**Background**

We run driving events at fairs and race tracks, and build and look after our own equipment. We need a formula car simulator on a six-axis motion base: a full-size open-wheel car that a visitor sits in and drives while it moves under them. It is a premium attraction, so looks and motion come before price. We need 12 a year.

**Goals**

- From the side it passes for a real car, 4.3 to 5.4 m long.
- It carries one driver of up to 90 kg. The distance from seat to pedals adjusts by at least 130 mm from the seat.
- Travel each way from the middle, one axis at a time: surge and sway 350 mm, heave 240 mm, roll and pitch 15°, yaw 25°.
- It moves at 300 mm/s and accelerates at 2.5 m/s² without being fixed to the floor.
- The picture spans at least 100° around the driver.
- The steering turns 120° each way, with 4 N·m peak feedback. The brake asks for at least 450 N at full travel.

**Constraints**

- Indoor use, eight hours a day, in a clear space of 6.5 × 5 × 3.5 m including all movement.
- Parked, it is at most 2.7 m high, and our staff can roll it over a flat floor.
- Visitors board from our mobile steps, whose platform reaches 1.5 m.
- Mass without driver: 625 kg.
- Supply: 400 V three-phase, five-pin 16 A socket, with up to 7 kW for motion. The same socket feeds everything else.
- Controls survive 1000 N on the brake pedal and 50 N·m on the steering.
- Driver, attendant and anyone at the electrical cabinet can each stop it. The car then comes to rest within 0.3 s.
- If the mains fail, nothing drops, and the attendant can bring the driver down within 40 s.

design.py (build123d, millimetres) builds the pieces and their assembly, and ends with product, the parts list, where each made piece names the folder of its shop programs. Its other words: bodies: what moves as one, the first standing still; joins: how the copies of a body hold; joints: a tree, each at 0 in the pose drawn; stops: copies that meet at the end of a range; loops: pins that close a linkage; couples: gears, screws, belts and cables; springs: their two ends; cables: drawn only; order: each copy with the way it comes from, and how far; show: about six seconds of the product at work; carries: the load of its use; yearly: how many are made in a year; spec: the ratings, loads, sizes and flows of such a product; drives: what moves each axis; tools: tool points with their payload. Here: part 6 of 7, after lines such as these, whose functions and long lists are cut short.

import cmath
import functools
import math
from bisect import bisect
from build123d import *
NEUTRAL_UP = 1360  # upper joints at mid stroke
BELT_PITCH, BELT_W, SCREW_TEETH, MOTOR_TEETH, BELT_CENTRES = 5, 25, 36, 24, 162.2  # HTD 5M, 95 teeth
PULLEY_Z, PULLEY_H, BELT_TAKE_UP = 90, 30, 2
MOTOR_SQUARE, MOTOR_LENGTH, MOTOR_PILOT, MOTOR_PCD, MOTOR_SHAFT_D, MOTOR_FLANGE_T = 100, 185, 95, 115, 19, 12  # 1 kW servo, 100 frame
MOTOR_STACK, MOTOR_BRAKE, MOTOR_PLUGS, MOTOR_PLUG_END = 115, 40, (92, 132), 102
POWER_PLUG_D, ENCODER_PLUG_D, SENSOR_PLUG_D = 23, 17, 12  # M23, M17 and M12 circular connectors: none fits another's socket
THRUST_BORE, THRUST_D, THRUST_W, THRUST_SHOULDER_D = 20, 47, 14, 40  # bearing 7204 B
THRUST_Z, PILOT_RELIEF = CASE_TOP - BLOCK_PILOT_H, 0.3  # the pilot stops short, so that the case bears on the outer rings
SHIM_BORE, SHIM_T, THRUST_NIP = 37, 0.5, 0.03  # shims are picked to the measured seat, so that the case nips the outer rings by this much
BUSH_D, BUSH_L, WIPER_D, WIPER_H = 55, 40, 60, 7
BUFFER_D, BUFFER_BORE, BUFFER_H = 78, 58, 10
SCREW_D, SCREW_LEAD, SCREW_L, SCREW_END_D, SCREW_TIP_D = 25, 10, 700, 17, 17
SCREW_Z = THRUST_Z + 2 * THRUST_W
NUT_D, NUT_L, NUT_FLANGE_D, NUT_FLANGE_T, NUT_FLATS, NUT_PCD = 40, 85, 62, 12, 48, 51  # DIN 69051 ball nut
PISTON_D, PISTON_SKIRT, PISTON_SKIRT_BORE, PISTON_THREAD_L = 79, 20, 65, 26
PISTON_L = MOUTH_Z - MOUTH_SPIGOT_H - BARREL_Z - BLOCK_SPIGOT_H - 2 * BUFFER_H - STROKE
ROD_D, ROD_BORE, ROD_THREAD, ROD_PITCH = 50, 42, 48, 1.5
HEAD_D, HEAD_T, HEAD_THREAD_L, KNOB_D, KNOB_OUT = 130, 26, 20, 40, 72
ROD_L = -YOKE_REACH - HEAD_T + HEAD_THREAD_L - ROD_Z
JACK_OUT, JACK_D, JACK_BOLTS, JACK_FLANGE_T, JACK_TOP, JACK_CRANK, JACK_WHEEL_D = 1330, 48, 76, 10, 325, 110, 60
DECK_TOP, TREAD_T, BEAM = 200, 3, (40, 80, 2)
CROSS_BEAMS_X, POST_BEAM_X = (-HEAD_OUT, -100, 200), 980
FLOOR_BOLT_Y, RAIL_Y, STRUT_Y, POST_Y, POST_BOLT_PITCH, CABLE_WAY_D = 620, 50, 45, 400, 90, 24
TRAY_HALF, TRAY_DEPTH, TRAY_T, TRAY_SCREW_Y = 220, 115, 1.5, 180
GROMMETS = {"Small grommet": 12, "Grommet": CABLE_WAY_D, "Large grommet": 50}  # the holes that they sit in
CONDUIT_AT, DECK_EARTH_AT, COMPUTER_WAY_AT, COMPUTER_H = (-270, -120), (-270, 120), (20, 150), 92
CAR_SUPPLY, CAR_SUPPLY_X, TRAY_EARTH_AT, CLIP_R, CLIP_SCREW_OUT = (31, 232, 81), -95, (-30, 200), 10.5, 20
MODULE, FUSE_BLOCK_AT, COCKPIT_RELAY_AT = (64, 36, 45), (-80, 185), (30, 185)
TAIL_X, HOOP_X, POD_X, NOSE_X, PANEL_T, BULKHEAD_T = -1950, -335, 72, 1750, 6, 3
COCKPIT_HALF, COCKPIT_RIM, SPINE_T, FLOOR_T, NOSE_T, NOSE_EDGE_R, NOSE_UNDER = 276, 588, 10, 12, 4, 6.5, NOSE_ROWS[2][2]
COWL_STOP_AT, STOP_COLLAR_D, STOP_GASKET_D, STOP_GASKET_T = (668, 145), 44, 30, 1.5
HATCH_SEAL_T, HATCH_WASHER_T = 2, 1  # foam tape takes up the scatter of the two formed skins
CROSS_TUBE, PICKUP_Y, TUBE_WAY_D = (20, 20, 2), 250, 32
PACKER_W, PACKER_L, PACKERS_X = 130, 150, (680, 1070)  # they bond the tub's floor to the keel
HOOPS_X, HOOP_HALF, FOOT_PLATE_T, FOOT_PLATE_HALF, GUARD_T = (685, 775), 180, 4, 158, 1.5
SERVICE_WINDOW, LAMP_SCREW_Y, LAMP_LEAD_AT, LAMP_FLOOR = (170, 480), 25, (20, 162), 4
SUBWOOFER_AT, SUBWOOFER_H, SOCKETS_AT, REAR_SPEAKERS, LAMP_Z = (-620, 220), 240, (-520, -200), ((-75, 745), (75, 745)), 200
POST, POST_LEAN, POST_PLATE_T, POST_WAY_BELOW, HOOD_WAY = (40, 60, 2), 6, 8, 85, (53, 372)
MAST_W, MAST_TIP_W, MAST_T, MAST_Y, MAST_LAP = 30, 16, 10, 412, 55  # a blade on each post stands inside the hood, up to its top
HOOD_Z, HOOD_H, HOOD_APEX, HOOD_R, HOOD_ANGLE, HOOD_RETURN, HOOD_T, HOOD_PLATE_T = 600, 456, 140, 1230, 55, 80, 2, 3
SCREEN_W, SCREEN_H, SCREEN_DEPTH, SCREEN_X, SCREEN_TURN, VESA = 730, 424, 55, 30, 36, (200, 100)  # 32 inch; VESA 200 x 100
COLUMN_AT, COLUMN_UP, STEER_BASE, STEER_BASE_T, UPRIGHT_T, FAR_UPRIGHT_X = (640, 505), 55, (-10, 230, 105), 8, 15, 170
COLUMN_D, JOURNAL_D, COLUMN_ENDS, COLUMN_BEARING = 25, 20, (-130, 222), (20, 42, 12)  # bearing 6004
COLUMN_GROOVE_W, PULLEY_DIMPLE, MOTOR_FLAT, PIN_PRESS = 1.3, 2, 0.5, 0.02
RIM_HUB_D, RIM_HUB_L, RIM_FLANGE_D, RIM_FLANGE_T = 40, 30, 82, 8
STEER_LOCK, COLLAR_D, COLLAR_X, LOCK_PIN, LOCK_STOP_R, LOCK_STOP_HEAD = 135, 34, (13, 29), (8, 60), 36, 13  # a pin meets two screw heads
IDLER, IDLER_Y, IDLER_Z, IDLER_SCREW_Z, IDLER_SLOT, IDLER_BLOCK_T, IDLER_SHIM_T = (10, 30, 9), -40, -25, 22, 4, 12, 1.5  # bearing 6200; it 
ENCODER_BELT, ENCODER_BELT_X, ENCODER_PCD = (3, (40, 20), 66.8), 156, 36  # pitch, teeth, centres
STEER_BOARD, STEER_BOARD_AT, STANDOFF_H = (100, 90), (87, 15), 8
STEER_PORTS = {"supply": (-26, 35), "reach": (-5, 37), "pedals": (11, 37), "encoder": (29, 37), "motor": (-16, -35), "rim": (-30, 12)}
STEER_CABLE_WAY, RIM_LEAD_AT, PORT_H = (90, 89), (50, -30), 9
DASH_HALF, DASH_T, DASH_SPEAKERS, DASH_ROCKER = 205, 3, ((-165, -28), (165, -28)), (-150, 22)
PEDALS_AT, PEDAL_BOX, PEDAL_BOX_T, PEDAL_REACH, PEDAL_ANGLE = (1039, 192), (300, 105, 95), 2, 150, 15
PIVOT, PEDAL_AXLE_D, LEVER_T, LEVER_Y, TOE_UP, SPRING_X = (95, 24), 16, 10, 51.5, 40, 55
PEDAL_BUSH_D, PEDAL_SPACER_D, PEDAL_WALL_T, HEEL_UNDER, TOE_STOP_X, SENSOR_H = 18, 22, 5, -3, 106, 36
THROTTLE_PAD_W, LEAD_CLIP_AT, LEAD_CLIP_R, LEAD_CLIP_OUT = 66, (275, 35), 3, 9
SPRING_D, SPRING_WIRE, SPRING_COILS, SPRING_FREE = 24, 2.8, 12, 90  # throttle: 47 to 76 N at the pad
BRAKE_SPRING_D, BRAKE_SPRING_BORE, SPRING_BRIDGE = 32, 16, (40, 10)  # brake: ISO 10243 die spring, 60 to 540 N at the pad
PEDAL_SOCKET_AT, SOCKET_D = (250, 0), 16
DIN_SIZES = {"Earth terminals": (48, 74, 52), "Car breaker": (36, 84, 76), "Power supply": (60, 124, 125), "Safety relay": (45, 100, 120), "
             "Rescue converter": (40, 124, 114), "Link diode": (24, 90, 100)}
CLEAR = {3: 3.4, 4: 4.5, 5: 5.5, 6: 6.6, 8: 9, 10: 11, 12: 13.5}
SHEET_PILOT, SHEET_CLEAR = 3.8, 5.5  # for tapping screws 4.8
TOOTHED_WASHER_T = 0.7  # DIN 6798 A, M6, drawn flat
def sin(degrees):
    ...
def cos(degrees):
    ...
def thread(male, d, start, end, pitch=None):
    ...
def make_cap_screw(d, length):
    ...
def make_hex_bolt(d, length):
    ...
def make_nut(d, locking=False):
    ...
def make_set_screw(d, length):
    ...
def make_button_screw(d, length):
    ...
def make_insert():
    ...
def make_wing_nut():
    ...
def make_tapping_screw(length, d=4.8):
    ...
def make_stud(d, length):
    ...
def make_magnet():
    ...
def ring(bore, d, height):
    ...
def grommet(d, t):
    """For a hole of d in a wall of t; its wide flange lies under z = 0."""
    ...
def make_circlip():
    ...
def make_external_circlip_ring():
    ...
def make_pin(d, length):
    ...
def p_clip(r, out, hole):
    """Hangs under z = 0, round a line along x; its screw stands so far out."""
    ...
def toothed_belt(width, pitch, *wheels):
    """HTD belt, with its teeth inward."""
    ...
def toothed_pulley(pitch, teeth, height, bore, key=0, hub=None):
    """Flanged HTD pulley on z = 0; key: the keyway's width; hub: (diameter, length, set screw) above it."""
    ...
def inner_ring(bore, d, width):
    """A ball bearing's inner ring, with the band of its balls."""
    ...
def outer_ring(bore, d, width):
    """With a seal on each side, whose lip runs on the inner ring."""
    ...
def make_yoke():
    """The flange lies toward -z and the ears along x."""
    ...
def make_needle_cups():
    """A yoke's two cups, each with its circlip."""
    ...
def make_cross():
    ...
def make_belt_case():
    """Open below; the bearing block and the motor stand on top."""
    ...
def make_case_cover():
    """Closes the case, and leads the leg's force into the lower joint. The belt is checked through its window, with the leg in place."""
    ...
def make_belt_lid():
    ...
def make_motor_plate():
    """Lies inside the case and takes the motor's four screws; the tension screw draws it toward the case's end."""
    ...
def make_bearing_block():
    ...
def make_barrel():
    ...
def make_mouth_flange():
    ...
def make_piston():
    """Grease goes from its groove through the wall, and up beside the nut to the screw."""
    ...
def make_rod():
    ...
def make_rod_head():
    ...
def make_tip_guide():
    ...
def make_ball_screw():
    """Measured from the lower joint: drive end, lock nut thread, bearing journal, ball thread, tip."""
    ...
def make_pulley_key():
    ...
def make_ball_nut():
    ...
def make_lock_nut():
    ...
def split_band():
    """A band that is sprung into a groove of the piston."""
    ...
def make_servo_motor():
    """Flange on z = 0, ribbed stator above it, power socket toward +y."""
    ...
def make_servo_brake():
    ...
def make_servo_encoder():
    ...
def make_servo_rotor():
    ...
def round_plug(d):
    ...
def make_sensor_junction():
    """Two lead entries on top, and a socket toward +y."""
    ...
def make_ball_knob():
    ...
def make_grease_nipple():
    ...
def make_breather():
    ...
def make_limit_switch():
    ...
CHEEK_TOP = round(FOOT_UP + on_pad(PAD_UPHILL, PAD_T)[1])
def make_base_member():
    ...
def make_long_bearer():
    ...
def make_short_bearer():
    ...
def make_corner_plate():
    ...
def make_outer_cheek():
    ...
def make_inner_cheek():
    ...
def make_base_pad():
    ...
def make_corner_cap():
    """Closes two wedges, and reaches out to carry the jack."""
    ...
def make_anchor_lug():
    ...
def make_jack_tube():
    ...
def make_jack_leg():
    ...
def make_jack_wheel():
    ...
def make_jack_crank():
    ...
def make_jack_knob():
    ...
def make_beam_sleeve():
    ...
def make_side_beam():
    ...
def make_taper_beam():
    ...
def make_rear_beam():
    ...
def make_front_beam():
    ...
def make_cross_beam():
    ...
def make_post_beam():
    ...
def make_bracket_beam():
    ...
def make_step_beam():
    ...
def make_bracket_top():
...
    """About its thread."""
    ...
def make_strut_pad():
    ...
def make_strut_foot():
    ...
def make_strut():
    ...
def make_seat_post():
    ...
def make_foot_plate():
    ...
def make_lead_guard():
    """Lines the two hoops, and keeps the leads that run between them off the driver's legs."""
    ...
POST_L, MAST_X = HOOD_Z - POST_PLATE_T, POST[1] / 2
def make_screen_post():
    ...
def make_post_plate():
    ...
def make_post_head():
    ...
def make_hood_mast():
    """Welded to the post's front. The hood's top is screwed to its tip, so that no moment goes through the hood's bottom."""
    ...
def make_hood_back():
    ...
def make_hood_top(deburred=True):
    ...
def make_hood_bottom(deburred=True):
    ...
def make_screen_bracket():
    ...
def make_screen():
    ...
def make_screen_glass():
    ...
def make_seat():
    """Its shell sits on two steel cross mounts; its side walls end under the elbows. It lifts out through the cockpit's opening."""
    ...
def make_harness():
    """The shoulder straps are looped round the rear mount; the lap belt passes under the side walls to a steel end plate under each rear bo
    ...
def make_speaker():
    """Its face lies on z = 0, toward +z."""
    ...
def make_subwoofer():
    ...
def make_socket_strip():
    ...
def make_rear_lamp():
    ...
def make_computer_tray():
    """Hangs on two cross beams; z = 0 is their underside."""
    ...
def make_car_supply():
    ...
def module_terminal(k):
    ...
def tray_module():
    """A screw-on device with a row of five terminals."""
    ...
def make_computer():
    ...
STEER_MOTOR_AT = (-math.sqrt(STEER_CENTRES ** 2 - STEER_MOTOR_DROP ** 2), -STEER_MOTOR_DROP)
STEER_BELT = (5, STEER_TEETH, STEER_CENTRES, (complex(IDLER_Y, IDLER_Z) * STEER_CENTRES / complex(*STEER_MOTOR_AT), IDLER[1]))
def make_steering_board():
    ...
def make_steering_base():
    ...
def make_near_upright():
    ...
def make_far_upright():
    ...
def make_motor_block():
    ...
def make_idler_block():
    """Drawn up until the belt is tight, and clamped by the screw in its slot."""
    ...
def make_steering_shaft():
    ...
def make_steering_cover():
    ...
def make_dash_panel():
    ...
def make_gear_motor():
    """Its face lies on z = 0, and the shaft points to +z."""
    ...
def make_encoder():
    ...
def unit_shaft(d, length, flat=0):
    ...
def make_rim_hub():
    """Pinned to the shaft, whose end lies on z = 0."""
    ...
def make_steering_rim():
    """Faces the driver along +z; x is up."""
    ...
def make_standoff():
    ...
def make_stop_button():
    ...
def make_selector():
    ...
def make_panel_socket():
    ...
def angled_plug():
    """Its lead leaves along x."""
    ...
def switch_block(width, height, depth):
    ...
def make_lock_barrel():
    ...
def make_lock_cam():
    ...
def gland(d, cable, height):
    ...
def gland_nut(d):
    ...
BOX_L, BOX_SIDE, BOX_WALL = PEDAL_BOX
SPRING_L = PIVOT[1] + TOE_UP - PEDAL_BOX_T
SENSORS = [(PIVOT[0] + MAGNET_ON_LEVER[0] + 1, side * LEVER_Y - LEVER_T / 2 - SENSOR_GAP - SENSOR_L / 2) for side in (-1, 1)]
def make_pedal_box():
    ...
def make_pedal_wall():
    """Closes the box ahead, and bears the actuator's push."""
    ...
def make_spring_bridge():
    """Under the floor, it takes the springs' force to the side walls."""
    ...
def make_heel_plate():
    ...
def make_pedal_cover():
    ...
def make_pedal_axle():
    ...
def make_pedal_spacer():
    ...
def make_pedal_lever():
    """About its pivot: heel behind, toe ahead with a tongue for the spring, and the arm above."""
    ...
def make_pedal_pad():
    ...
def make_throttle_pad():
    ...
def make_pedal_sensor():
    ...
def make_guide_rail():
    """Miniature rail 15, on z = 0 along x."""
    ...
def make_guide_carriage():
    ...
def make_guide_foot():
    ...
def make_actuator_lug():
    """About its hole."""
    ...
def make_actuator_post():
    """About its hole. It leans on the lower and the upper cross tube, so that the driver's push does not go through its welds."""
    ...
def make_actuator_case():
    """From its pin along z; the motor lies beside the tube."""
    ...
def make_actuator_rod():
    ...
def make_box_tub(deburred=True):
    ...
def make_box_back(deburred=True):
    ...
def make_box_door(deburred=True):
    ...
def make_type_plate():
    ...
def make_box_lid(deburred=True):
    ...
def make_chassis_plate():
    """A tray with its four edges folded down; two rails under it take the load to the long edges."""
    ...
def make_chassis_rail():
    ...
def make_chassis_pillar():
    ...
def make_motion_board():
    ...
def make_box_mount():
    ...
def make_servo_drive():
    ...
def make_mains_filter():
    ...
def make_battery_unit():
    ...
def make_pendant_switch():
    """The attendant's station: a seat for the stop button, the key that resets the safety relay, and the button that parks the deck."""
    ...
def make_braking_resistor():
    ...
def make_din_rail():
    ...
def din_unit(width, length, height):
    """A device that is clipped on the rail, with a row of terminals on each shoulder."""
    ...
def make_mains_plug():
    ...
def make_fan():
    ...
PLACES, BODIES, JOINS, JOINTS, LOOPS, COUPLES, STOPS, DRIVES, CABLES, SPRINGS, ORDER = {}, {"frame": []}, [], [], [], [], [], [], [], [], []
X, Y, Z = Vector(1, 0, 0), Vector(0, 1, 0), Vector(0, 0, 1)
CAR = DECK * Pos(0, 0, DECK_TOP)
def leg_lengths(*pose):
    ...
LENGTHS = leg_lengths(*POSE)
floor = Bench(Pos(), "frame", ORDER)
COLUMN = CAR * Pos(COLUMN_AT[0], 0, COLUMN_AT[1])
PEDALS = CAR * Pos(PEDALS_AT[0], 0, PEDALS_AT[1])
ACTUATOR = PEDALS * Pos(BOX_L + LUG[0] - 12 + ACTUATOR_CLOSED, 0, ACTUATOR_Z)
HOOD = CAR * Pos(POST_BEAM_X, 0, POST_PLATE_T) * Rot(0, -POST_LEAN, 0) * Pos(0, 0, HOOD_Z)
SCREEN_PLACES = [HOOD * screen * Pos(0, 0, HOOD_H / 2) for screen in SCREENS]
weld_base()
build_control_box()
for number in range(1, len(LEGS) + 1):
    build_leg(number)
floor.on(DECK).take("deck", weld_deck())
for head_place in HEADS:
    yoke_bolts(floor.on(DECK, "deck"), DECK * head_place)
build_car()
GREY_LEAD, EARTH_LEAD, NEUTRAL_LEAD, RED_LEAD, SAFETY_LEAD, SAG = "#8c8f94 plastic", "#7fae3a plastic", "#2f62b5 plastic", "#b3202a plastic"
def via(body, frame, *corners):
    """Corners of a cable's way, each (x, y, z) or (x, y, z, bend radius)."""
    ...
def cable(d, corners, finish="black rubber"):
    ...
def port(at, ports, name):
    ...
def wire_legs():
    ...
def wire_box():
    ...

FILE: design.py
def wire_car():
    on_car = lambda *corners: via("deck", CAR, *corners)
    on_column = lambda *corners: via("deck", COLUMN, *corners)
    socket = lambda name: on_column(*((*port(STEER_BOARD_AT, STEER_PORTS, name)[:2], z) for z in (-5, port(STEER_BOARD_AT, STEER_PORTS, name)[2] - COLUMN_UP)))
    lid = -TREAD_T - BEAM[1] - TRAY_DEPTH + TRAY_T + COMPUTER_H
    way_in = lambda k: (COMPUTER_WAY_AT[0] + 14 * cos(72 * k), COMPUTER_WAY_AT[1] - 4 + 12 * sin(72 * k))
    computer = lambda k, z: on_car((*way_in(k), lid), (*way_in(k), z))
    conduit = lambda dx, dy, z: on_car((CONDUIT_AT[0] + dx, CONDUIT_AT[1] + dy, 7), (CONDUIT_AT[0] + dx, CONDUIT_AT[1] + dy, z))
    loom = lambda y: on_car((-20, y, 40), (70, y, 41), (200, y, 60), (470, y, 112), (630, y, 136))  # along the tub's floor, under seat and foot plate
    duct_y, duct_z = HOOP_HALF - CROSS_TUBE[0] / 2, HOOP_TOP - CROSS_TUBE[1] / 2  # between the two hoops, behind the lead guard
    rise = lambda x, z, side=1: on_car((x, side * duct_y, 136), (x, side * duct_y, z))
    module = lambda at, k, z: on_car(*((at[0] + module_terminal(k)[0], at[1], up) for up in (lid - COMPUTER_H + MODULE[2], z)))
    outlet = lambda k: (SOCKETS_AT[0] + 45 * k, SOCKETS_AT[1], FLOOR_T + 25)
    sub = lambda x, y, z=0: (SUBWOOFER_AT[0] + x, SUBWOOFER_AT[1] + y, FLOOR_T + SUBWOOFER_H + z)
    dash = lambda at: on_column((110, *at), (STEER_BASE[0] + 45, *at))
    stop_block = COWL_STOP[0] - COWL_STOP[1] * 38

    cable(8, conduit(-5, 0, 70) + on_car((-350, -135, 70), (-362, SOCKETS_AT[1], 33), (SOCKETS_AT[0] + 128, SOCKETS_AT[1], 33)))
    cable(3.5, conduit(-2, 7, 62) + on_car((-292, -60, 62), (-292, 70, 62), (*DECK_EARTH_AT, 36), (*DECK_EARTH_AT, 13)), EARTH_LEAD)
    supply = lambda y, z: on_car((CAR_SUPPLY_X, y, lid - COMPUTER_H + CAR_SUPPLY[2]), (CAR_SUPPLY_X, y, z))
    cable(6, on_car(outlet(2), (*outlet(2)[:2], 110), (-345, 0, 105), (-230, 105, 40), (-110, 150, 22), (*COMPUTER_WAY_AT, 22), (*COMPUTER_WAY_AT, -60), (-20, 80, lid + 13), (-45, 20, lid + 13)) + supply(20, lid + 13)[::-1])
    cable(7, supply(108, lid + 15) + module(FUSE_BLOCK_AT, 0, lid + 15)[::-1], RED_LEAD)
    cable(7, module(FUSE_BLOCK_AT, 4, lid - 12) + module(COCKPIT_RELAY_AT, 0, lid - 12)[::-1], RED_LEAD)
    tray_earth = lambda y, z: (TRAY_EARTH_AT[0], TRAY_EARTH_AT[1] + y, lid - COMPUTER_H - TRAY_T + z)
    cable(3.5, on_car((*DECK_EARTH_AT, -TREAD_T - 6), (*DECK_EARTH_AT, -70), (-190, 260, -125, SAG), tray_earth(60, 48), tray_earth(0, 48), tray_earth(0, 16)), EARTH_LEAD)
    fed = lambda at, terminal_k, k, z: module(at, terminal_k, lid - 5) + on_car((*way_in(k), -45), (*way_in(k), z))
    cable(4, conduit(-6, -7, 58) + on_car((-130, -20, 56), (-75, 90, 50)) + fed(COCKPIT_RELAY_AT, 1, 2.5, 28)[::-1], SAFETY_LEAD)
    cable(7, on_car(outlet(0), (*outlet(0)[:2], 100), (SUBWOOFER_AT[0], -100, 100), sub(0, -110, -152)))
    cable(7, on_car(outlet(1), (*outlet(1)[:2], 95), (-360, 60, 90), (-200, 120, 45)) + computer(3, 27)[::-1])
    cable(6, conduit(5, 4, 56) + on_car((-110, 60, 54)) + computer(4, 28)[::-1])
    cable(5, conduit(4, -5, 56) + on_car((-130, -30, 54), (-80, 90, 50)) + loom(118) + rise(750, 470) + on_car(tuple(stop_block + X * 70), tuple(stop_block + X * 21)))
    cable(4, on_car(sub(120, -80, -200), (-400, 140, 45), (-200, 150, 30)) + computer(2, 30)[::-1])
    cable(4, on_car((TAIL_X - PANEL_T, *LAMP_LEAD_AT), (-1910, *LAMP_LEAD_AT), (-1830, 80, 75), (-400, 80, 75), (-200, 100, 38)) + fed(FUSE_BLOCK_AT, 3, 1, 28)[::-1], RED_LEAD)
    for y, z in REAR_SPEAKERS:
        cable(4, on_car(sub(y / 4, -80), sub(y / 4, -80, 150), (HOOP_X - 110, y * 0.8, z - 120, SAG), (HOOP_X - 110, y * 0.8, z), (HOOP_X - 60, y * 0.8, z)))
    x, z = FRONT_TUBES[2]
    behind = lambda y, up: on_column((72, y, up), (STEER_BASE[0] + 60, y, up))
    fronts = (rise(712, duct_z) + on_car((712, DASH_SPEAKERS[0][0], duct_z)) + behind(*DASH_SPEAKERS[0]), rise(712, duct_z - 40) + behind(*DASH_SPEAKERS[1]))
    for k, end in enumerate((*fronts, on_car((x - 60, 140, 136)) + rise(x + 80, 330) + on_car((x + 80, 0, 330), (x + 80, 0, z + 30), (x + 30, 0, z + 30)))):
        cable(4, on_car(sub(120, -95 + 6 * k, -170), (-330, 124 + 5 * k, 70), (-100, 110 + 5 * k, 60)) + loom(124 + 5 * k) + end)

    way_x = COLUMN_AT[0] + STEER_CABLE_WAY[0]
    riser = lambda dx, dy: on_car(*((way_x + dx, STEER_CABLE_WAY[1] + dy, z) for z in (duct_z, COLUMN_AT[1] - 5)))
    duct = lambda dx, dy: rise(way_x + dx, duct_z) + riser(dx, dy)
    cable(7, fed(COCKPIT_RELAY_AT, 3, 0, 40) + on_car((110, 142, 46)) + loom(142)[2:] + duct(-4, -3) + socket("supply"), RED_LEAD)
    cable(4, computer(1.5, 40) + on_car((110, 149, 46)) + loom(149)[2:] + duct(2, -6) + socket("supply"))
    cable(4, socket("reach")[::-1] + riser(-1, 6)[::-1] + on_car((750, DASH_ROCKER[0], duct_z)) + dash(DASH_ROCKER))
    under = on_car((1420, -135, 230), (1380, -135, 136), (830, -135, 136))
    cable(4, via("deck", ACTUATOR, (-131, 0, 39), (-170, 0, 39)) + under + rise(750, 470, -1) + dash((DASH_ROCKER[0], DASH_ROCKER[1] - 8)))
    (socket_x, socket_y), cover = PEDAL_SOCKET_AT, BOX_WALL + 2 * PEDAL_BOX_T
    for x, y in SENSORS:
        clip_x, clip_z, inward = LEAD_CLIP_AT[0] + LEAD_CLIP_OUT, BOX_WALL + PEDAL_BOX_T - LEAD_CLIP_R, math.copysign(14, y)
        cable(3.5, via("pedal box", PEDALS, (x, y - 4, PEDAL_BOX_T + SENSOR_H), (x, y - 4, 55), (socket_x - 20, y - 4, 55), (clip_x, 5 * inward, 55), (clip_x, 5 * inward, clip_z), (clip_x, inward, clip_z),
                       (clip_x, inward, 62), (socket_x, socket_y, 62), (socket_x, socket_y, cover - 10)))
    slack = via("pedal box", PEDALS, (socket_x + 24, socket_y, cover + 17), (BOX_L + 15, socket_y, cover + 17, 30)) + on_car((1420, 105, 290, SAG), (1560, 110, 270, SAG), (1560, 110, 136, SAG), (830, 140, 136))
    cable(5, slack + duct(5, 1) + socket("pedals"))
    cable(5, on_column((FAR_UPRIGHT_X - 103, *STEER_MOTOR_AT), (35, *STEER_MOTOR_AT), (35, -45, -5)) + socket("motor"))
    cable(4, on_column((210, ENCODER_BELT[2], 25), (210, ENCODER_BELT[2], 41), (140, 55, 41)) + socket("encoder"))
    coil = [(COLUMN_ENDS[0] + 34 + 4 * k, 42 * cos(90 * k), 42 * sin(90 * k), SAG) for k in range(16)]  # it winds and unwinds with the rim
    cable(3.5, via("steering", COLUMN, (COLUMN_ENDS[0] - 20, 25, -55), (COLUMN_ENDS[0] + 22, 30, -52), *coil[:8]) + on_column(*coil[8:], (-32, *RIM_LEAD_AT), (25, *RIM_LEAD_AT), (35, 25, -5)) + socket("rim"))

    low, clip = -TREAD_T - BEAM[1] - 45, -TREAD_T - BEAM[1] - CLIP_R
    past_mast = lambda side, z: (MAST_X + MAST_W + 2, side * MAST_Y, HOOD_H / 2 + 30 + z)

    def to_screen(place, side, dy, z):
        y, reach = side * POST_Y + dy, 250 if place is SCREEN_PLACES[0] else -250 * side
        under = on_car((100 - 4 * dy, y, low), (170, y, clip), (240, y, clip), (420, y, low), (POST_BEAM_X, y, low), (POST_BEAM_X, y, POST_PLATE_T))
        way_up = (HOOD_WAY[0], side * HOOD_WAY[1] + dy)
        post = via("deck", HOOD, (0, y, -POST_WAY_BELOW - 12), (HOOD_WAY[0] + 4, y, 10 - POST_WAY_BELOW), (*way_up, -25), (*way_up, 70))
        if place is SCREEN_PLACES[0]:
            post += via("deck", place, (45, reach * 1.2, z - 90))
        else:
            post += via("deck", HOOD, (*way_up, 180 + z), past_mast(side, z))
        return under + post + via("deck", place, (SCREEN_DEPTH + 8, reach, z - 20), (41, reach * 0.86, z))

    for place, side, dy in zip(SCREEN_PLACES, (1, -1, 1), (-5.5, 5.5, 5.5)):
        cable(6.5, on_car((100 - 4 * dy, side * 160, low)) + to_screen(place, side, dy, 0))
    over_tray = (((-60, 210, lid + 6), (90, 210, low + 8)), ((-55, 130, lid + 6), (-55, -180, lid + 6), (100, -180, low + 8)))
    for fuse, (place, side, corners) in enumerate(zip(SCREEN_PLACES, (1, -1), over_tray), 1):
        cable(4, module(FUSE_BLOCK_AT, fuse, lid + 6) + on_car(*corners) + to_screen(place, side, 0, -20), RED_LEAD)
    socket_of = lambda place, side: via("deck", place, (41, side * 215, 20), (SCREEN_DEPTH + 8, side * 250, 20), (45, side * 330, 20))
    cable(4, socket_of(SCREEN_PLACES[0], 1) + via("deck", HOOD, past_mast(1, 20)) + socket_of(SCREEN_PLACES[2], -1)[1::-1], RED_LEAD)


wire_legs()

wire_box()
wire_car()


def copies(piece, places):
    return [place * piece for place in places]


if __name__ == "__main__":
    assembly = Compound(children=[
        *copies(make_base_member(), PLACES["Base member"]),  # Base member
        *copies(make_long_bearer(), PLACES["Long bearer"]),  # Long bearer
        *copies(make_short_bearer(), PLACES["Short bearer"]),  # Short bearer
        *copies(make_corner_plate(), PLACES["Corner plate"]),  # Corner plate
        *copies(make_outer_cheek(), PLACES["Outer cheek"]),  # Outer cheek
        *copies(make_inner_cheek(), PLACES["Inner cheek"]),  # Inner cheek
        *copies(make_base_pad(), PLACES["Base pad"]),  # Base pad
        *copies(make_corner_cap(), PLACES["Corner cap"]),  # Corner cap
        *copies(make_anchor_lug(), PLACES["Anchor lug"]),  # Anchor lug
        *copies(make_jack_tube(), PLACES["Jack tube"]),  # Jack tube
        *copies(make_jack_leg(), PLACES["Jack leg"]),  # Jack leg
        *copies(make_jack_wheel(), PLACES["Jack wheel"]),  # Jack wheel
        *copies(make_jack_crank(), PLACES["Jack crank"]),  # Jack crank
        *copies(make_jack_knob(), PLACES["Jack knob"]),  # Jack knob
        *copies(make_cap_screw(8, 20), PLACES["Jack screw"]),  # Jack screw
        *copies(make_yoke(), PLACES["Yoke"]),  # Yoke
        *copies(make_needle_cups(), PLACES["Needle cups"]),  # Needle cups
        *copies(make_cross(), PLACES["Cross"]),  # Cross
        *copies(make_cap_screw(10, 25), PLACES["Yoke bolt"]),  # Yoke bolt
        *copies(make_belt_case(), PLACES["Belt case"]),  # Belt case
        *copies(make_case_cover(), PLACES["Case cover"]),  # Case cover
        *copies(make_cap_screw(6, 30), PLACES["Cover screw"]),  # Cover screw
        *copies(make_belt_lid(), PLACES["Belt lid"]),  # Belt lid
        *copies(make_bearing_block(), PLACES["Bearing block"]),  # Bearing block
        *copies(make_barrel(), PLACES["Barrel"]),  # Barrel
        *copies(make_cap_screw(8, 75), PLACES["Barrel screw"]),  # Barrel screw
        *copies(make_mouth_flange(), PLACES["Mouth flange"]),  # Mouth flange
        *copies(make_cap_screw(8, 35), PLACES["Mouth screw"]),  # Mouth screw
        *copies(ring(ROD_D + 0.06, BUSH_D, BUSH_L), PLACES["Rod bush"]),  # Rod bush
        *copies(ring(ROD_D, WIPER_D, WIPER_H), PLACES["Rod wiper"]),  # Rod wiper
        *copies(ring(BUFFER_BORE, BUFFER_D, BUFFER_H), PLACES["Buffer"]),  # Buffer
        *copies(outer_ring(THRUST_BORE, THRUST_D, THRUST_W), PLACES["Thrust bearing outer ring"]),  # Thrust bearing outer ring
        *copies(inner_ring(THRUST_BORE, THRUST_D, THRUST_W), PLACES["Thrust bearing inner ring"]),  # Thrust bearing inner ring
        *copies(ring(SHIM_BORE, THRUST_D - 0.1, SHIM_T), PLACES["Thrust shim"]),  # Thrust shim
        *copies(make_ball_screw(), PLACES["Ball screw"]),  # Ball screw
        *copies(make_ball_nut(), PLACES["Ball nut"]),  # Ball nut
        *copies(make_lock_nut(), PLACES["Lock nut"]),  # Lock nut
        *copies(make_cap_screw(6, 25), PLACES["Nut screw"]),  # Nut screw
        *copies(make_piston(), PLACES["Piston"]),  # Piston
        *copies(split_band(), PLACES["Guide ring"]),  # Guide ring
        *copies(split_band(), PLACES["Magnet band"]),  # Magnet band
        *copies(make_tip_guide(), PLACES["Tip guide"]),  # Tip guide
        *copies(make_external_circlip_ring(), PLACES["Column circlip"]),  # Column circlip
        *copies(make_circlip(), PLACES["Circlip"]),  # Circlip
        *copies(make_rod(), PLACES["Rod"]),  # Rod
        *copies(make_rod_head(), PLACES["Rod head"]),  # Rod head
        *copies(make_stud(10, 66), PLACES["Knob stud"]),  # Knob stud
        *copies(make_ball_knob(), PLACES["Ball knob"]),  # Ball knob
        *copies(make_grease_nipple(), PLACES["Grease nipple"]),  # Grease nipple
        *copies(make_breather(), PLACES["Breather"]),  # Breather
        *copies(make_limit_switch(), PLACES["Limit switch"]),  # Limit switch
        *copies(make_pulley_key(), PLACES["Pulley key"]),  # Pulley key
        *copies(toothed_pulley(BELT_PITCH, SCREW_TEETH, PULLEY_H, SCREW_END_D, 5), PLACES["Screw pulley"]),  # Screw pulley
        *copies(toothed_pulley(BELT_PITCH, MOTOR_TEETH, PULLEY_H, MOTOR_SHAFT_D, 6, (32, 10, 5)), PLACES["Motor pulley"]),  # Motor pulley
        *copies(make_set_screw(5, 6), PLACES["Pulley set screw"]),  # Pulley set screw
        *copies(toothed_belt(BELT_W, BELT_PITCH, (SCREW_TEETH, MOTOR_TEETH), BELT_CENTRES), PLACES["Leg belt"]),  # Leg belt
        *copies(make_servo_motor(), PLACES["Servo motor"]),  # Servo motor
        *copies(make_servo_rotor(), PLACES["Servo rotor"]),  # Servo rotor
        *copies(make_servo_brake(), PLACES["Servo brake"]),  # Servo brake
        *copies(make_servo_encoder(), PLACES["Servo encoder"]),  # Servo encoder
        *copies(make_cap_screw(8, 40), PLACES["Motor screw"]),  # Motor screw
        *copies(make_motor_plate(), PLACES["Motor plate"]),  # Motor plate
        *copies(make_cap_screw(6, 30), PLACES["Tension screw"]),  # Tension screw
        *copies(round_plug(POWER_PLUG_D), PLACES["Motor plug"]),  # Motor plug
        *copies(round_plug(ENCODER_PLUG_D), PLACES["Encoder plug"]),  # Encoder plug
        *copies(round_plug(SENSOR_PLUG_D), PLACES["Sensor plug"]),  # Sensor plug
        *copies(make_sensor_junction(), PLACES["Sensor junction"]),  # Sensor junction
        *copies(make_cap_screw(4, 30), PLACES["Junction screw"]),  # Junction screw
        *copies(make_side_beam(), PLACES["Side beam"]),  # Side beam
        *copies(make_taper_beam(), PLACES["Taper beam"]),  # Taper beam
        *copies(make_rear_beam(), PLACES["Rear beam"]),  # Rear beam
        *copies(make_front_beam(), PLACES["Front beam"]),  # Front beam
        *copies(make_cross_beam(), PLACES["Cross beam"]),  # Cross beam
        *copies(make_post_beam(), PLACES["Post beam"]),  # Post beam
        *copies(make_bracket_beam(), PLACES["Bracket beam"]),  # Bracket beam
        *copies(make_step_beam(), PLACES["Step beam"]),  # Step beam
        *copies(make_bracket_top(), PLACES["Bracket top"]),  # Bracket top
        *copies(make_bracket_cheek(), PLACES["Bracket cheek"]),  # Bracket cheek
        *copies(make_bracket_sole(), PLACES["Bracket sole"]),  # Bracket sole
        *copies(make_deck_pad(), PLACES["Deck pad"]),  # Deck pad
        *copies(make_rear_tread(), PLACES["Rear tread"]),  # Rear tread
        *copies(make_front_tread(), PLACES["Front tread"]),  # Front tread
        *copies(make_tapping_screw(13), PLACES["Tread screw"]),  # Tread screw
        *copies(make_side_trim(), PLACES["Side trim"]),  # Side trim
        *copies(make_taper_trim(), PLACES["Taper trim"]),  # Taper trim
        *copies(make_left_engine_cover(), PLACES["Left engine cover"]),  # Left engine cover
        *copies(make_right_engine_cover(), PLACES["Right engine cover"]),  # Right engine cover
        *copies(make_left_side_pod(), PLACES["Left side pod"]),  # Left side pod
        *copies(make_right_side_pod(), PLACES["Right side pod"]),  # Right side pod
        *copies(make_left_tub(), PLACES["Left tub"]),  # Left tub
        *copies(make_right_tub(), PLACES["Right tub"]),  # Right tub
        *copies(make_scuttle_hatch(), PLACES["Scuttle hatch"]),  # Scuttle hatch
        *copies(make_hatch_seal(), PLACES["Hatch seal"]),  # Hatch seal
        *copies(make_insert(), PLACES["Hatch insert"]),  # Hatch insert
        *copies(ring(4.3, 9, HATCH_WASHER_T), PLACES["Hatch washer"]),  # Hatch washer
        *copies(make_button_screw(4, 10), PLACES["Hatch screw"]),  # Hatch screw
        *copies(make_floor_lap(), PLACES["Floor lap"]),  # Floor lap
        *copies(make_cowl_lap(), PLACES["Cowl lap"]),  # Cowl lap
        *copies(make_scuttle_lap(), PLACES["Scuttle lap"]),  # Scuttle lap
        *copies(pod_lap(1), PLACES["Left pod lap"]),  # Left pod lap
        *copies(pod_lap(-1), PLACES["Right pod lap"]),  # Right pod lap
        *copies(packer(PACKERS_X[0]), PLACES["Rear packer"]),  # Rear packer
        *copies(packer(PACKERS_X[1]), PLACES["Front packer"]),  # Front packer
        *copies(make_roll_hoop(), PLACES["Roll hoop"]),  # Roll hoop
        *copies(make_spine(), PLACES["Spine"]),  # Spine
        *copies(make_pod_mouth(), PLACES["Pod mouth"]),  # Pod mouth
        *copies(make_coaming(), PLACES["Coaming"]),  # Coaming
        *copies(make_left_vane(), PLACES["Left vane"]),  # Left vane
        *copies(make_right_vane(), PLACES["Right vane"]),  # Right vane
        *copies(make_main_plane(), PLACES["Main plane"]),  # Main plane
        *copies(make_rear_flap(), PLACES["Rear flap"]),  # Rear flap
        *copies(make_front_flap(), PLACES["Front flap"]),  # Front flap
        *copies(make_rear_end_plate(), PLACES["Rear end plate"]),  # Rear end plate
        *copies(make_front_end_plate(), PLACES["Front end plate"]),  # Front end plate
        *copies(make_plate_lip(), PLACES["Plate lip"]),  # Plate lip
        *copies(make_wing_pylon(), PLACES["Wing pylon"]),  # Wing pylon
        *copies(make_flap_fence(), PLACES["Flap fence"]),  # Flap fence
        *copies(make_tail_plate(), PLACES["Tail plate"]),  # Tail plate
        *copies(make_inlet_screen(), PLACES["Inlet screen"]),  # Inlet screen
        *copies(make_nose(), PLACES["Nose"]),  # Nose
        *copies(make_rear_nose_rib(), PLACES["Rear nose rib"]),  # Rear nose rib
        *copies(make_front_nose_rib(), PLACES["Front nose rib"]),  # Front nose rib
        *copies(make_air_intake(), PLACES["Air intake"]),  # Air intake
        *copies(make_head_rest(), PLACES["Head rest"]),  # Head rest
        *copies(make_camera_pod(), PLACES["Camera pod"]),  # Camera pod
        *copies(make_mirror(), PLACES["Mirror"]),  # Mirror
        *copies(make_mirror_stalk(), PLACES["Mirror stalk"]),  # Mirror stalk
        *copies(make_floor(), PLACES["Floor"]),  # Floor
        *copies(make_front_plane(), PLACES["Front plane"]),  # Front plane
        *copies(make_tapping_screw(32), PLACES["Wing screw"]),  # Wing screw
        *copies(make_cap_screw(6, 100), PLACES["Pylon bolt"]),  # Pylon bolt
        *copies(make_rear_tyre(), PLACES["Rear tyre"]),  # Rear tyre
        *copies(make_front_tyre(), PLACES["Front tyre"]),  # Front tyre
        *copies(make_wheel_rim(), PLACES["Wheel rim"]),  # Wheel rim
        *copies(make_tyre_band(), PLACES["Tyre band"]),  # Tyre band
        *copies(make_spoke_plate(), PLACES["Spoke plate"]),  # Spoke plate
        *copies(make_brake_disc(), PLACES["Brake disc"]),  # Brake disc
        *copies(make_rear_hub(), PLACES["Rear hub"]),  # Rear hub
        *copies(make_front_hub(), PLACES["Front hub"]),  # Front hub
        *copies(make_hub_cone(), PLACES["Hub cone"]),  # Hub cone
        *copies(make_stud(20, 100), PLACES["Rear stud"]),  # Rear stud
        *copies(make_stud(20, 175), PLACES["Front stud"]),  # Front stud
        *copies(make_nut(20), PLACES["Wheel nut"]),  # Wheel nut
        *copies(make_upright(), PLACES["Upright"]),  # Upright
        *copies(make_rear_wishbone(), PLACES["Rear wishbone"]),  # Rear wishbone
        *copies(make_front_wishbone(), PLACES["Front wishbone"]),  # Front wishbone
        *copies(make_rear_push_rod(), PLACES["Rear push rod"]),  # Rear push rod
        *copies(make_front_wishbone(), PLACES["Top wishbone"]),  # Top wishbone
        *copies(make_front_push_rod(), PLACES["Front push rod"]),  # Front push rod
        *copies(make_cap_screw(8, 25), PLACES["Upright bolt"]),  # Upright bolt
        *copies(make_cap_screw(6, 40), PLACES["Wishbone bolt"]),  # Wishbone bolt
        *copies(make_cap_screw(8, 20), PLACES["Push rod bolt"]),  # Push rod bolt
        *copies(make_nut(8, True), PLACES["Middle nut"]),  # Middle nut
        *copies(make_cross_tube(), PLACES["Cross tube"]),  # Cross tube
        *copies(make_hoop_tube(), PLACES["Hoop tube"]),  # Hoop tube
        *copies(make_pedal_tube(), PLACES["Pedal tube"]),  # Pedal tube
        *copies(make_short_post(), PLACES["Short post"]),  # Short post
        *copies(make_tall_post(), PLACES["Tall post"]),  # Tall post
        *copies(make_floor_rail(), PLACES["Floor rail"]),  # Floor rail
        *copies(make_keel_rail(), PLACES["Keel rail"]),  # Keel rail
        *copies(make_top_rail(), PLACES["Top rail"]),  # Top rail
        *copies(make_wing_mount(), PLACES["Wing mount"]),  # Wing mount
        *copies(make_saddle(), PLACES["Saddle"]),  # Saddle
        *copies(make_nose_bulkhead(), PLACES["Nose bulkhead"]),  # Nose bulkhead
        *copies(make_nose_lug(), PLACES["Nose lug"]),  # Nose lug
        *copies(ring(8.4, 24, 2), PLACES["Nose washer"]),  # Nose washer
        *copies(make_button_screw(8, 16), PLACES["Nose screw"]),  # Nose screw
        *copies(make_strut_pad(), PLACES["Strut pad"]),  # Strut pad
        *copies(make_actuator_lug(), PLACES["Actuator lug"]),  # Actuator lug
        *copies(make_actuator_post(), PLACES["Actuator post"]),  # Actuator post
        *copies(make_screen_post(), PLACES["Screen post"]),  # Screen post
        *copies(make_post_plate(), PLACES["Post plate"]),  # Post plate
        *copies(make_post_head(), PLACES["Post head"]),  # Post head
        *copies(make_hood_mast(), PLACES["Hood mast"]),  # Hood mast
        *copies(make_button_screw(6, 16), PLACES["Mast screw"]),  # Mast screw
        *copies(make_strut(), PLACES["Strut"]),  # Strut
        *copies(make_strut_foot(), PLACES["Strut foot"]),  # Strut foot
        *copies(make_stud(10, 30), PLACES["Strut stud"]),  # Strut stud
        *copies(make_hex_bolt(10, 100), PLACES["Strut bolt"]),  # Strut bolt
        *copies(make_foot_plate(), PLACES["Foot plate"]),  # Foot plate
        *copies(make_lead_guard(), PLACES["Lead guard"]),  # Lead guard
        *copies(make_cap_screw(6, 30), PLACES["Tube screw"]),  # Tube screw
        *copies(make_cap_screw(6, 16), PLACES["Foot screw"]),  # Foot screw
        *copies(make_cap_screw(6, 35), PLACES["Plate screw"]),  # Plate screw
        *copies(make_nut(6, True), PLACES["Small nut"]),  # Small nut
        *copies(make_hex_bolt(10, 140), PLACES["Rail bolt"]),  # Rail bolt
        *copies(ring(10.5, 20, 2), PLACES["Washer"]),  # Washer
        *copies(ring(6.4, 12, 1.6), PLACES["Small washer"]),  # Small washer
        *copies(make_cap_screw(5, 16), PLACES["Saddle screw"]),  # Saddle screw
        *copies(make_cap_screw(5, 16), PLACES["Lamp screw"]),  # Lamp screw
        *copies(ring(6.4, 18, 1.6), PLACES["Wide washer"]),  # Wide washer
        *copies(p_clip(CLIP_R, CLIP_SCREW_OUT, SHEET_CLEAR), PLACES["Cable clip"]),  # Cable clip
        *copies(make_nut_plate(), PLACES["Nut plate"]),  # Nut plate
        *copies(make_spar_plate(), PLACES["Spar plate"]),  # Spar plate
        *copies(make_beam_sleeve(), PLACES["Beam sleeve"]),  # Beam sleeve
        *copies(make_rail_sleeve(), PLACES["Rail sleeve"]),  # Rail sleeve
        *copies(make_tube_sleeve(), PLACES["Tube sleeve"]),  # Tube sleeve
        *copies(make_tapped_sleeve(), PLACES["Tapped sleeve"]),  # Tapped sleeve
        *copies(grommet(GROMMETS["Small grommet"], DASH_T), PLACES["Small grommet"]),  # Small grommet
        *copies(grommet(GROMMETS["Grommet"], HOOD_PLATE_T), PLACES["Grommet"]),  # Grommet
        *copies(grommet(GROMMETS["Grommet"], POST[2]), PLACES["Tube grommet"]),  # Tube grommet
        *copies(grommet(GROMMETS["Large grommet"], TREAD_T), PLACES["Large grommet"]),  # Large grommet
        *copies(make_hood_back(), PLACES["Hood back"]),  # Hood back
        *copies(make_hood_top(), PLACES["Hood top"]),  # Hood top
        *copies(make_hood_bottom(), PLACES["Hood bottom"]),  # Hood bottom
        *copies(make_screen_bracket(), PLACES["Screen bracket"]),  # Screen bracket
        *copies(make_hex_bolt(10, 110), PLACES["Post bolt"]),  # Post bolt
        *copies(make_hex_bolt(10, 25), PLACES["Hood bolt"]),  # Hood bolt
        *copies(make_nut(10, True), PLACES["Large nut"]),  # Large nut
        *copies(make_screen(), PLACES["Screen"]),  # Screen
        *copies(make_screen_glass(), PLACES["Screen glass"]),  # Screen glass
        *copies(make_seat(), PLACES["Seat"]),  # Seat
        *copies(make_harness(), PLACES["Harness"]),  # Harness
        *copies(make_seat_post(), PLACES["Seat post"]),  # Seat post
        *copies(make_cap_screw(10, 30), PLACES["Seat bolt"]),  # Seat bolt
        *copies(make_speaker(), PLACES["Speaker"]),  # Speaker
        *copies(make_cap_screw(4, 12), PLACES["Speaker screw"]),  # Speaker screw
        *copies(make_subwoofer(), PLACES["Subwoofer"]),  # Subwoofer
        *copies(make_socket_strip(), PLACES["Socket strip"]),  # Socket strip
        *copies(make_rear_lamp(), PLACES["Rear lamp"]),  # Rear lamp
        *copies(make_computer_tray(), PLACES["Computer tray"]),  # Computer tray
        *copies(make_computer(), PLACES["Computer"]),  # Computer
        *copies(make_car_supply(), PLACES["Car supply"]),  # Car supply
        *copies(tray_module(), PLACES["Fuse block"]),  # Fuse block
        *copies(tray_module(), PLACES["Cockpit relay"]),  # Cockpit relay
        *copies(make_tapping_screw(9.5), PLACES["Sheet screw"]),  # Sheet screw
        *copies(make_cap_screw(4, 10), PLACES["Panel screw"]),  # Panel screw
        *copies(make_steering_base(), PLACES["Steering base"]),  # Steering base
        *copies(make_near_upright(), PLACES["Near upright"]),  # Near upright
        *copies(make_far_upright(), PLACES["Far upright"]),  # Far upright
        *copies(make_motor_block(), PLACES["Motor block"]),  # Motor block
        *copies(make_idler_block(), PLACES["Idler block"]),  # Idler block
        *copies(make_steering_shaft(), PLACES["Steering shaft"]),  # Steering shaft
        *copies(make_steering_cover(), PLACES["Steering cover"]),  # Steering cover
        *copies(make_pin(5, 12), PLACES["Cover stud"]),  # Cover stud
        *copies(make_wing_nut(), PLACES["Wing nut"]),  # Wing nut
        *copies(make_dash_panel(), PLACES["Dash panel"]),  # Dash panel
        *copies(make_steering_board(), PLACES["Steering board"]),  # Steering board
        *copies(make_pin(*LOCK_PIN), PLACES["Lock pin"]),  # Lock pin
        *copies(make_cap_screw(8, 12), PLACES["Stop screw"]),  # Stop screw
        *copies(make_cap_screw(5, 20), PLACES["Upright screw"]),  # Upright screw
        *copies(make_cap_screw(3, 20), PLACES["Face screw"]),  # Face screw
        *copies(make_cap_screw(3, 6), PLACES["Board screw"]),  # Board screw
        *copies(make_cap_screw(10, 20), PLACES["Idler screw"]),  # Idler screw
        *copies(make_cap_screw(6, 25), PLACES["Idler clamp screw"]),  # Idler clamp screw
        *copies(ring(27.2, *COLUMN_BEARING[1:]), PLACES["Column bearing outer ring"]),  # Column bearing outer ring
        *copies(ring(COLUMN_BEARING[0], 27, COLUMN_BEARING[2]), PLACES["Column bearing inner ring"]),  # Column bearing inner ring
        *copies(ring(*IDLER), PLACES["Idler"]),  # Idler
        *copies(ring(IDLER[0] + 0.1, 16, IDLER_SHIM_T), PLACES["Idler spacer"]),  # Idler spacer
        *copies(make_gear_motor(), PLACES["Gear motor"]),  # Gear motor
        *copies(unit_shaft(8, 48, MOTOR_FLAT), PLACES["Gear motor shaft"]),  # Gear motor shaft
        *copies(make_encoder(), PLACES["Encoder"]),  # Encoder
        *copies(unit_shaft(6, 42), PLACES["Encoder shaft"]),  # Encoder shaft
        *copies(toothed_pulley(STEER_BELT[0], STEER_BELT[1][0], 13, JOURNAL_D, hub=(34, 8, 4)), PLACES["Column pulley"]),  # Column pulley
        *copies(toothed_pulley(STEER_BELT[0], STEER_BELT[1][1], 13, 8, hub=(22, 8, 4)), PLACES["Gear motor pulley"]),  # Gear motor pulley
        *copies(toothed_pulley(ENCODER_BELT[0], ENCODER_BELT[1][0], 9, COLUMN_D, hub=(37, 8, 4)), PLACES["Column count pulley"]),  # Column count pulley
        *copies(toothed_pulley(ENCODER_BELT[0], ENCODER_BELT[1][1], 9, 6, hub=(17, 8, 4)), PLACES["Encoder pulley"]),  # Encoder pulley
        *copies(make_set_screw(4, 6), PLACES["Hub set screw"]),  # Hub set screw
        *copies(make_set_screw(4, 8), PLACES["Column set screw"]),  # Column set screw
        *copies(make_set_screw(6, 12), PLACES["Long set screw"]),  # Long set screw
        *copies(toothed_belt(9, *STEER_BELT), PLACES["Steering belt"]),  # Steering belt
        *copies(toothed_belt(6, *ENCODER_BELT), PLACES["Encoder belt"]),  # Encoder belt
        *copies(make_steering_rim(), PLACES["Steering rim"]),  # Steering rim
        *copies(make_rim_hub(), PLACES["Rim hub"]),  # Rim hub
        *copies(make_pin(LOCK_PIN[0], RIM_HUB_D), PLACES["Hub pin"]),  # Hub pin
        *copies(make_cap_screw(5, 20), PLACES["Rim screw"]),  # Rim screw
        *copies(make_standoff(), PLACES["Standoff"]),  # Standoff
        *copies(make_stop_button(), PLACES["Stop button"]),  # Stop button
        *copies(ring(22.5, STOP_COLLAR_D, STOP_GASKET_T), PLACES["Stop collar"]),  # Stop collar
        *copies(ring(22.5, STOP_GASKET_D, STOP_GASKET_T), PLACES["Stop gasket"]),  # Stop gasket
        *copies(switch_block(30, 42, 45), PLACES["Contact block"]),  # Contact block
        *copies(make_selector(), PLACES["Pedal switch"]),  # Pedal switch
        *copies(make_pedal_box(), PLACES["Pedal box"]),  # Pedal box
        *copies(make_heel_plate(), PLACES["Heel plate"]),  # Heel plate
        *copies(make_pedal_cover(), PLACES["Pedal cover"]),  # Pedal cover
        *copies(p_clip(LEAD_CLIP_R, LEAD_CLIP_OUT, CLEAR[4]), PLACES["Lead clip"]),  # Lead clip
        *copies(make_button_screw(4, 10), PLACES["Clip screw"]),  # Clip screw
        *copies(make_nut(4, True), PLACES["Clip nut"]),  # Clip nut
        *copies(make_panel_socket(), PLACES["Panel socket"]),  # Panel socket
        *copies(gland_nut(SOCKET_D), PLACES["Socket nut"]),  # Socket nut
        *copies(angled_plug(), PLACES["Pedal plug"]),  # Pedal plug
        *copies(make_guide_foot(), PLACES["Guide foot"]),  # Guide foot
        *copies(make_pedal_wall(), PLACES["Pedal wall"]),  # Pedal wall
        *copies(make_spring_bridge(), PLACES["Spring bridge"]),  # Spring bridge
        *copies(ring(PEDAL_AXLE_D + 0.06, PEDAL_BUSH_D, LEVER_T), PLACES["Pedal bush"]),  # Pedal bush
        *copies(make_pedal_lever(), PLACES["Pedal lever"]),  # Pedal lever
        *copies(make_pedal_pad(), PLACES["Pedal pad"]),  # Pedal pad
        *copies(make_throttle_pad(), PLACES["Throttle pad"]),  # Throttle pad
        *copies(make_pedal_axle(), PLACES["Pedal axle"]),  # Pedal axle
        *copies(make_pedal_spacer(), PLACES["Pedal spacer"]),  # Pedal spacer
        *copies(ring(SPRING_D - 2 * SPRING_WIRE, SPRING_D, SPRING_L), PLACES["Pedal spring"]),  # Pedal spring
        *copies(ring(BRAKE_SPRING_BORE, BRAKE_SPRING_D, SPRING_L), PLACES["Brake spring"]),  # Brake spring
        *copies(make_cap_screw(6, 12), PLACES["Axle screw"]),  # Axle screw
        *copies(make_hex_bolt(8, 25), PLACES["Spring seat bolt"]),  # Spring seat bolt
        *copies(make_cap_screw(3, 8), PLACES["Rail screw"]),  # Rail screw
        *copies(make_magnet(), PLACES["Pedal magnet"]),  # Pedal magnet
        *copies(make_pedal_sensor(), PLACES["Pedal sensor"]),  # Pedal sensor
        *copies(make_guide_rail(), PLACES["Guide rail"]),  # Guide rail
        *copies(make_guide_carriage(), PLACES["Guide carriage"]),  # Guide carriage
        *copies(make_actuator_case(), PLACES["Actuator case"]),  # Actuator case
        *copies(make_actuator_rod(), PLACES["Actuator rod"]),  # Actuator rod
        *copies(make_box_tub(), PLACES["Box tub"]),  # Box tub
        *copies(make_box_back(), PLACES["Box back"]),  # Box back
        *copies(make_box_door(), PLACES["Box door"]),  # Box door
        *copies(make_type_plate(), PLACES["Type plate"]),  # Type plate
        *copies(make_box_lid(), PLACES["Box lid"]),  # Box lid
        *copies(make_chassis_plate(), PLACES["Chassis plate"]),  # Chassis plate
        *copies(make_chassis_rail(), PLACES["Chassis rail"]),  # Chassis rail
        *copies(make_motion_board(), PLACES["Motion board"]),  # Motion board
        *copies(make_box_mount(), PLACES["Box mount"]),  # Box mount
        *copies(make_chassis_pillar(), PLACES["Chassis pillar"]),  # Chassis pillar
        *copies(make_cap_screw(8, 16), PLACES["Chassis screw"]),  # Chassis screw
        *copies(gland(20, 13, 26), PLACES["Cable gland"]),  # Cable gland
        *copies(gland_nut(20), PLACES["Gland nut"]),  # Gland nut
        *copies(gland(12, 6, 22), PLACES["Small gland"]),  # Small gland
        *copies(gland_nut(12), PLACES["Small gland nut"]),  # Small gland nut
        *copies(gland(32, 25, 42), PLACES["Conduit gland"]),  # Conduit gland
        *copies(gland_nut(32), PLACES["Conduit nut"]),  # Conduit nut
        *copies(make_selector(), PLACES["Isolator knob"]),  # Isolator knob
        *copies(switch_block(48, 56, 60), PLACES["Isolator"]),  # Isolator
        *copies(make_lock_barrel(), PLACES["Lock barrel"]),  # Lock barrel
        *copies(make_lock_cam(), PLACES["Lock cam"]),  # Lock cam
        *copies(make_fan(), PLACES["Fan"]),  # Fan
        *copies(make_cap_screw(4, 35), PLACES["Fan screw"]),  # Fan screw
        *copies(make_nut(4, True), PLACES["Fan nut"]),  # Fan nut
        *copies(make_servo_drive(), PLACES["Servo drive"]),  # Servo drive
        *copies(make_mains_filter(), PLACES["Mains filter"]),  # Mains filter
        *copies(make_braking_resistor(), PLACES["Braking resistor"]),  # Braking resistor
        *copies(make_battery_unit(), PLACES["Battery unit"]),  # Battery unit
        *copies(make_mains_plug(), PLACES["Mains plug"]),  # Mains plug
        *copies(make_pendant_switch(), PLACES["Pendant switch"]),  # Pendant switch
        *copies(angled_plug(), PLACES["Gate plug"]),  # Gate plug
        *copies(make_din_rail(), PLACES["Din rail"]),  # Din rail
        *copies(make_cap_screw(6, 16), PLACES["Earth screw"]),  # Earth screw
        *copies(ring(6.4, 11, TOOTHED_WASHER_T), PLACES["Toothed washer"]),  # Toothed washer
        *copies(make_cap_screw(6, 10), PLACES["Frame earth screw"]),  # Frame earth screw
        *copies(make_pin(6, 16), PLACES["Earth stud"]),  # Earth stud
        *copies(din_unit(*DIN_SIZES["Earth terminals"]), PLACES["Earth terminals"]),  # Earth terminals
        *copies(din_unit(*DIN_SIZES["Car breaker"]), PLACES["Car breaker"]),  # Car breaker
        *copies(din_unit(*DIN_SIZES["Power supply"]), PLACES["Power supply"]),  # Power supply
        *copies(din_unit(*DIN_SIZES["Safety relay"]), PLACES["Safety relay"]),  # Safety relay
        *copies(din_unit(*DIN_SIZES["Contactor"]), PLACES["Contactor"]),  # Contactor
        *copies(din_unit(*DIN_SIZES["Main breaker"]), PLACES["Main breaker"]),  # Main breaker
        *copies(din_unit(*DIN_SIZES["Rescue converter"]), PLACES["Rescue converter"]),  # Rescue converter
        *copies(din_unit(*DIN_SIZES["Link diode"]), PLACES["Link diode"]),  # Link diode
    ])

STEEL, SHEET_STEEL, ALU, SHEET_ALU = "mild steel S235", "steel DC01", "aluminium 6061-T6", "aluminium 5052-H32"
BLACK, YELLOW, CASE_GREY, BOX_GREY, HOOD_GREY = "#16171b paint", "#f2c014 paint", "#85888e paint", "#55575d paint", "#3c3c45 paint"
WHEEL_GREY = "#8d8f98 paint"
SCREEN = "32 inch LED screen, full HD, 24 V 40 W"
SEAT = "bucket seat with belt slots, two steel cross mounts, and a four-point harness with bolt-on end plates"
GEAR_MOTOR = "DC gear motor 24 V 45 W, 10 to 1, 400 rpm, 1 N m, 3 N m peak"
ENCODER = "incremental shaft encoder 5 V, 1024 lines, 50 mm"
PEDAL_ACTUATOR = "self-locking linear actuator 24 V, 1500 N, 6 mm/s, stroke 150, forked ends"
JACK = "crank jack with castor, flange mount, 500 kg"
CARDAN = "wide-angle cardan joint, 50 degrees, with two SAE 1310 flange yokes, cross 27 x 82 in sealed needle bearings"
THRUST = "angular contact ball bearing 7204 B 2RS, 20 x 47 x 14, sealed on both sides, ground for a preloaded pair"
BALL_SCREW = "ball screw and nut 25 x 10, thread 700 long, 29 kN"
SERVO = "AC servo motor 400 V 1 kW, 3.18 N m, 3000 rpm, with 24 V spring brake and absolute encoder"
GLASS_TAPE = "woven glass tape, 60 wide, from the roll, laid in epoxy resin"
CORE_FOAM = "rigid PVC core board, 25 thick, 130 kg/m3, cut and sanded to fit"


def made(folder, material, finish, **more):
    return {"folder": folder, "material": material, "finish": finish, **more}


def bought(name, finish, material, grams, **more):
    return {"bought": name, "finish": finish, "material": material, "grams": grams, **more}


def move_to(seconds, x=0, y=0, z=0, roll=0, pitch=0, yaw=0, **more):
    lengths = leg_lengths(x, y, NEUTRAL_UP + z, roll, pitch, yaw)
    return {"move": {**{f"leg {n + 1}.slide": round(a - b, 1) for n, (a, b) in enumerate(zip(lengths, LENGTHS))}, **more}, "seconds": seconds}


product = {
    "name": "Formula car simulator on a six-axis motion base",
    "yearly": 12,
    "pieces": {
        "Base member": made("base_member", STEEL, BLACK),
        "Long bearer": made("long_bearer", STEEL, BLACK),
        "Short bearer": made("short_bearer", STEEL, BLACK),
        "Corner plate": made("corner_plate", STEEL, BLACK),
        "Outer cheek": made("outer_cheek", STEEL, BLACK),
        "Inner cheek": made("inner_cheek", STEEL, BLACK),
        "Base pad": made("base_pad", STEEL, BLACK),
        "Corner cap": made("corner_cap", STEEL, BLACK),
        "Anchor lug": made("anchor_lug", STEEL, BLACK),

        "Jack tube": bought(JACK, "black paint", "steel", 1300, threads=[thread(False, 8, (0, y * JACK_BOLTS / 2, CHEEK_TOP), (0, y * JACK_BOLTS / 2, CHEEK_TOP - JACK_FLANGE_T)) for y in (-1, 1)]),
        "Jack leg": bought(JACK, "zinc steel", "steel", 900),
        "Jack wheel": bought(JACK, "#c9bf94 plastic", "PA6", 80),
        "Jack crank": bought(JACK, "zinc steel", "steel", 330),
        "Jack knob": bought(JACK, "black plastic", "PA6", 40),
        "Jack screw": {"bought": "ISO4762 M8x20"},
        "Yoke": bought(CARDAN, "#d81e34 paint", "forged steel", 1300),
        "Needle cups": bought(CARDAN, "bright steel", "bearing steel", 90),
        "Cross": bought(CARDAN, "#d81e34 paint", "case-hardening steel 16MnCr5", 360),
        "Yoke bolt": {"bought": "ISO4762 M10x25"},
        "Belt case": made("belt_case", ALU, CASE_GREY),
        "Case cover": made("case_cover", ALU, CASE_GREY),
        "Cover screw": {"bought": "ISO4762 M6x30"},
        "Belt lid": made("belt_lid", SHEET_ALU, CASE_GREY),
        "Bearing block": made("bearing_block", ALU, "aluminium"),
        "Barrel": made("barrel", "aluminium 6063-T6", "aluminium"),
        "Barrel screw": {"bought": "ISO4762 M8x75"},
        "Mouth flange": made("mouth_flange", ALU, YELLOW),
        "Mouth screw": {"bought": "ISO4762 M8x35"},
        "Rod bush": bought("wrapped composite bush 50 x 55 x 40", "tin-plated steel", "mild steel strip with sintered bronze and PTFE lining", 124),
        "Rod wiper": bought("rod wiper seal 50 x 60 x 7, press-in", "black rubber", "rubber NBR", 9),
        "Buffer": bought("end-stop buffer ring 58 x 78 x 10, polyurethane", "#c8781e rubber", "polyurethane rubber", 25),
        "Thrust bearing outer ring": bought(THRUST, "ground steel", "bearing steel 100Cr6", 55),
        "Thrust bearing inner ring": bought(THRUST, "ground steel", "bearing steel 100Cr6", 55),
        "Thrust shim": bought("shim rings DIN 988 37 x 47, picked from 0.3 to 0.9 thick", "bright steel", "spring steel", 2.6),
        "Ball screw": bought(BALL_SCREW, "bright steel", "bearing steel", 2650, threads=[thread(True, SCREW_D, (0, 0, SCREW_Z), (0, 0, SCREW_Z + SCREW_L), SCREW_LEAD), thread(True, THRUST_BORE, (0, 0, PULLEY_Z + PULLEY_H), (0, 0, THRUST_Z + 1), 1)]),
        "Ball nut": bought(BALL_SCREW, "grey steel", "bearing steel", 572, threads=[thread(False, SCREW_D, (0, 0, 1 - NUT_FLANGE_T), (0, 0, NUT_L - NUT_FLANGE_T - 1), SCREW_LEAD)]),
        "Lock nut": bought("precision bearing lock nut M20 x 1", "blackened steel", "steel", 35, threads=[thread(False, THRUST_BORE, (0, 0, 0), (0, 0, 10), 1)]),
        "Nut screw": {"bought": "ISO4762 M6x25"},
        "Piston": made("piston", ALU, "aluminium", threads=[thread(False, ROD_THREAD, (0, 0, PISTON_L - PISTON_THREAD_L + 4), (0, 0, PISTON_L), ROD_PITCH)]),
        "Guide ring": bought("split piston guide strip 1.4 x 9.8, bore 80", "white plastic", "acetal (POM)", 5, flexible=True),
        "Magnet band": bought("split rubber magnet band for a piston of 80", "#40342c rubber", "rubber", 12, flexible=True),
        "Tip guide": made("tip_guide", "acetal (POM)", "white plastic"),
        "Column circlip": bought("shaft circlip DIN 471 20 x 1.2, groove 19 x 1.3", "blackened spring steel", "spring steel", 1.308),
        "Circlip": bought("shaft circlip DIN 471 17 x 1, groove 16.2 x 1.1", "blackened spring steel", "spring steel", 0.8, flexible=True),
        "Rod": made("rod", "steel C45", "chrome", threads=[thread(True, ROD_THREAD, (0, 0, 0), (0, 0, PISTON_THREAD_L - 3), ROD_PITCH), thread(True, ROD_THREAD, (0, 0, ROD_L), (0, 0, ROD_L - HEAD_THREAD_L + 3), ROD_PITCH)]),
        "Rod head": made("rod_head", ALU, "#d81e34 paint", threads=[thread(False, ROD_THREAD, (0, 0, 0), (0, 0, HEAD_THREAD_L - 4), ROD_PITCH)]),
        "Knob stud": {"bought": "ROD M10x66"},
        "Ball knob": bought("ball knob DIN 319 C40, M10, black", "polished black plastic", "phenolic plastic", 44, threads=[thread(False, 10, (0, 0, 0), (0, 0, 18))]),
        "Grease nipple": bought("conical lubricator, M6 stud", "zinc steel", "zinc steel", 3, threads=[thread(True, 6, (0, 0, -5.5), (0, 0, 0))]),
        "Breather": bought("sintered breather plug M10", "brass", "brass", 8, threads=[thread(True, 10, (0, 0, -6), (0, 0, 0))]),
        "Limit switch": bought("magnetic cylinder sensor 24 V NPN with slot clip", "black plastic", "PA6", 10),
        "Pulley key": bought("parallel key DIN6885 A 5 x 5 x 25, steel C45", "bright steel", "steel C45", 4.7),
        "Screw pulley": bought("timing pulley HTD 5M, 36 teeth, 25 mm belt, bore 17, keyway", "blackened steel", "steel", 480),
        "Motor pulley": bought("timing pulley HTD 5M, 24 teeth, 25 mm belt, bore 19, keyway", "blackened steel", "steel", 200, threads=[thread(False, 5, (0, MOTOR_SHAFT_D / 2, PULLEY_H + 5), (0, 16, PULLEY_H + 5))]),
        "Pulley set screw": {"bought": "ISO4026 M5x6"},
        "Leg belt": bought("timing belt round-tooth 5 mm, 25 wide, endless, 475 long, 95 teeth", "black rubber", "rubber", 40, flexible=True),
        "Servo motor": bought(SERVO, "#26272b paint", "aluminium", 2700, threads=[thread(True, POWER_PLUG_D, (0, 54, MOTOR_PLUGS[0]), (0, 68, MOTOR_PLUGS[0]), 1)]),
        "Servo rotor": bought(SERVO, "bright steel", "steel", 1150),
        "Servo brake": bought(SERVO, "#26272b paint", "steel", 900, threads=[thread(True, ENCODER_PLUG_D, (0, 54, MOTOR_PLUGS[1]), (0, 68, MOTOR_PLUGS[1]), 1)]),
        "Servo encoder": bought(SERVO, "black plastic", "PA6", 150),
        "Motor screw": {"bought": "ISO4762 M8x40"},
        "Motor plate": made("motor_plate", ALU, "aluminium"),
        "Tension screw": {"bought": "ISO4762 M6x30"},
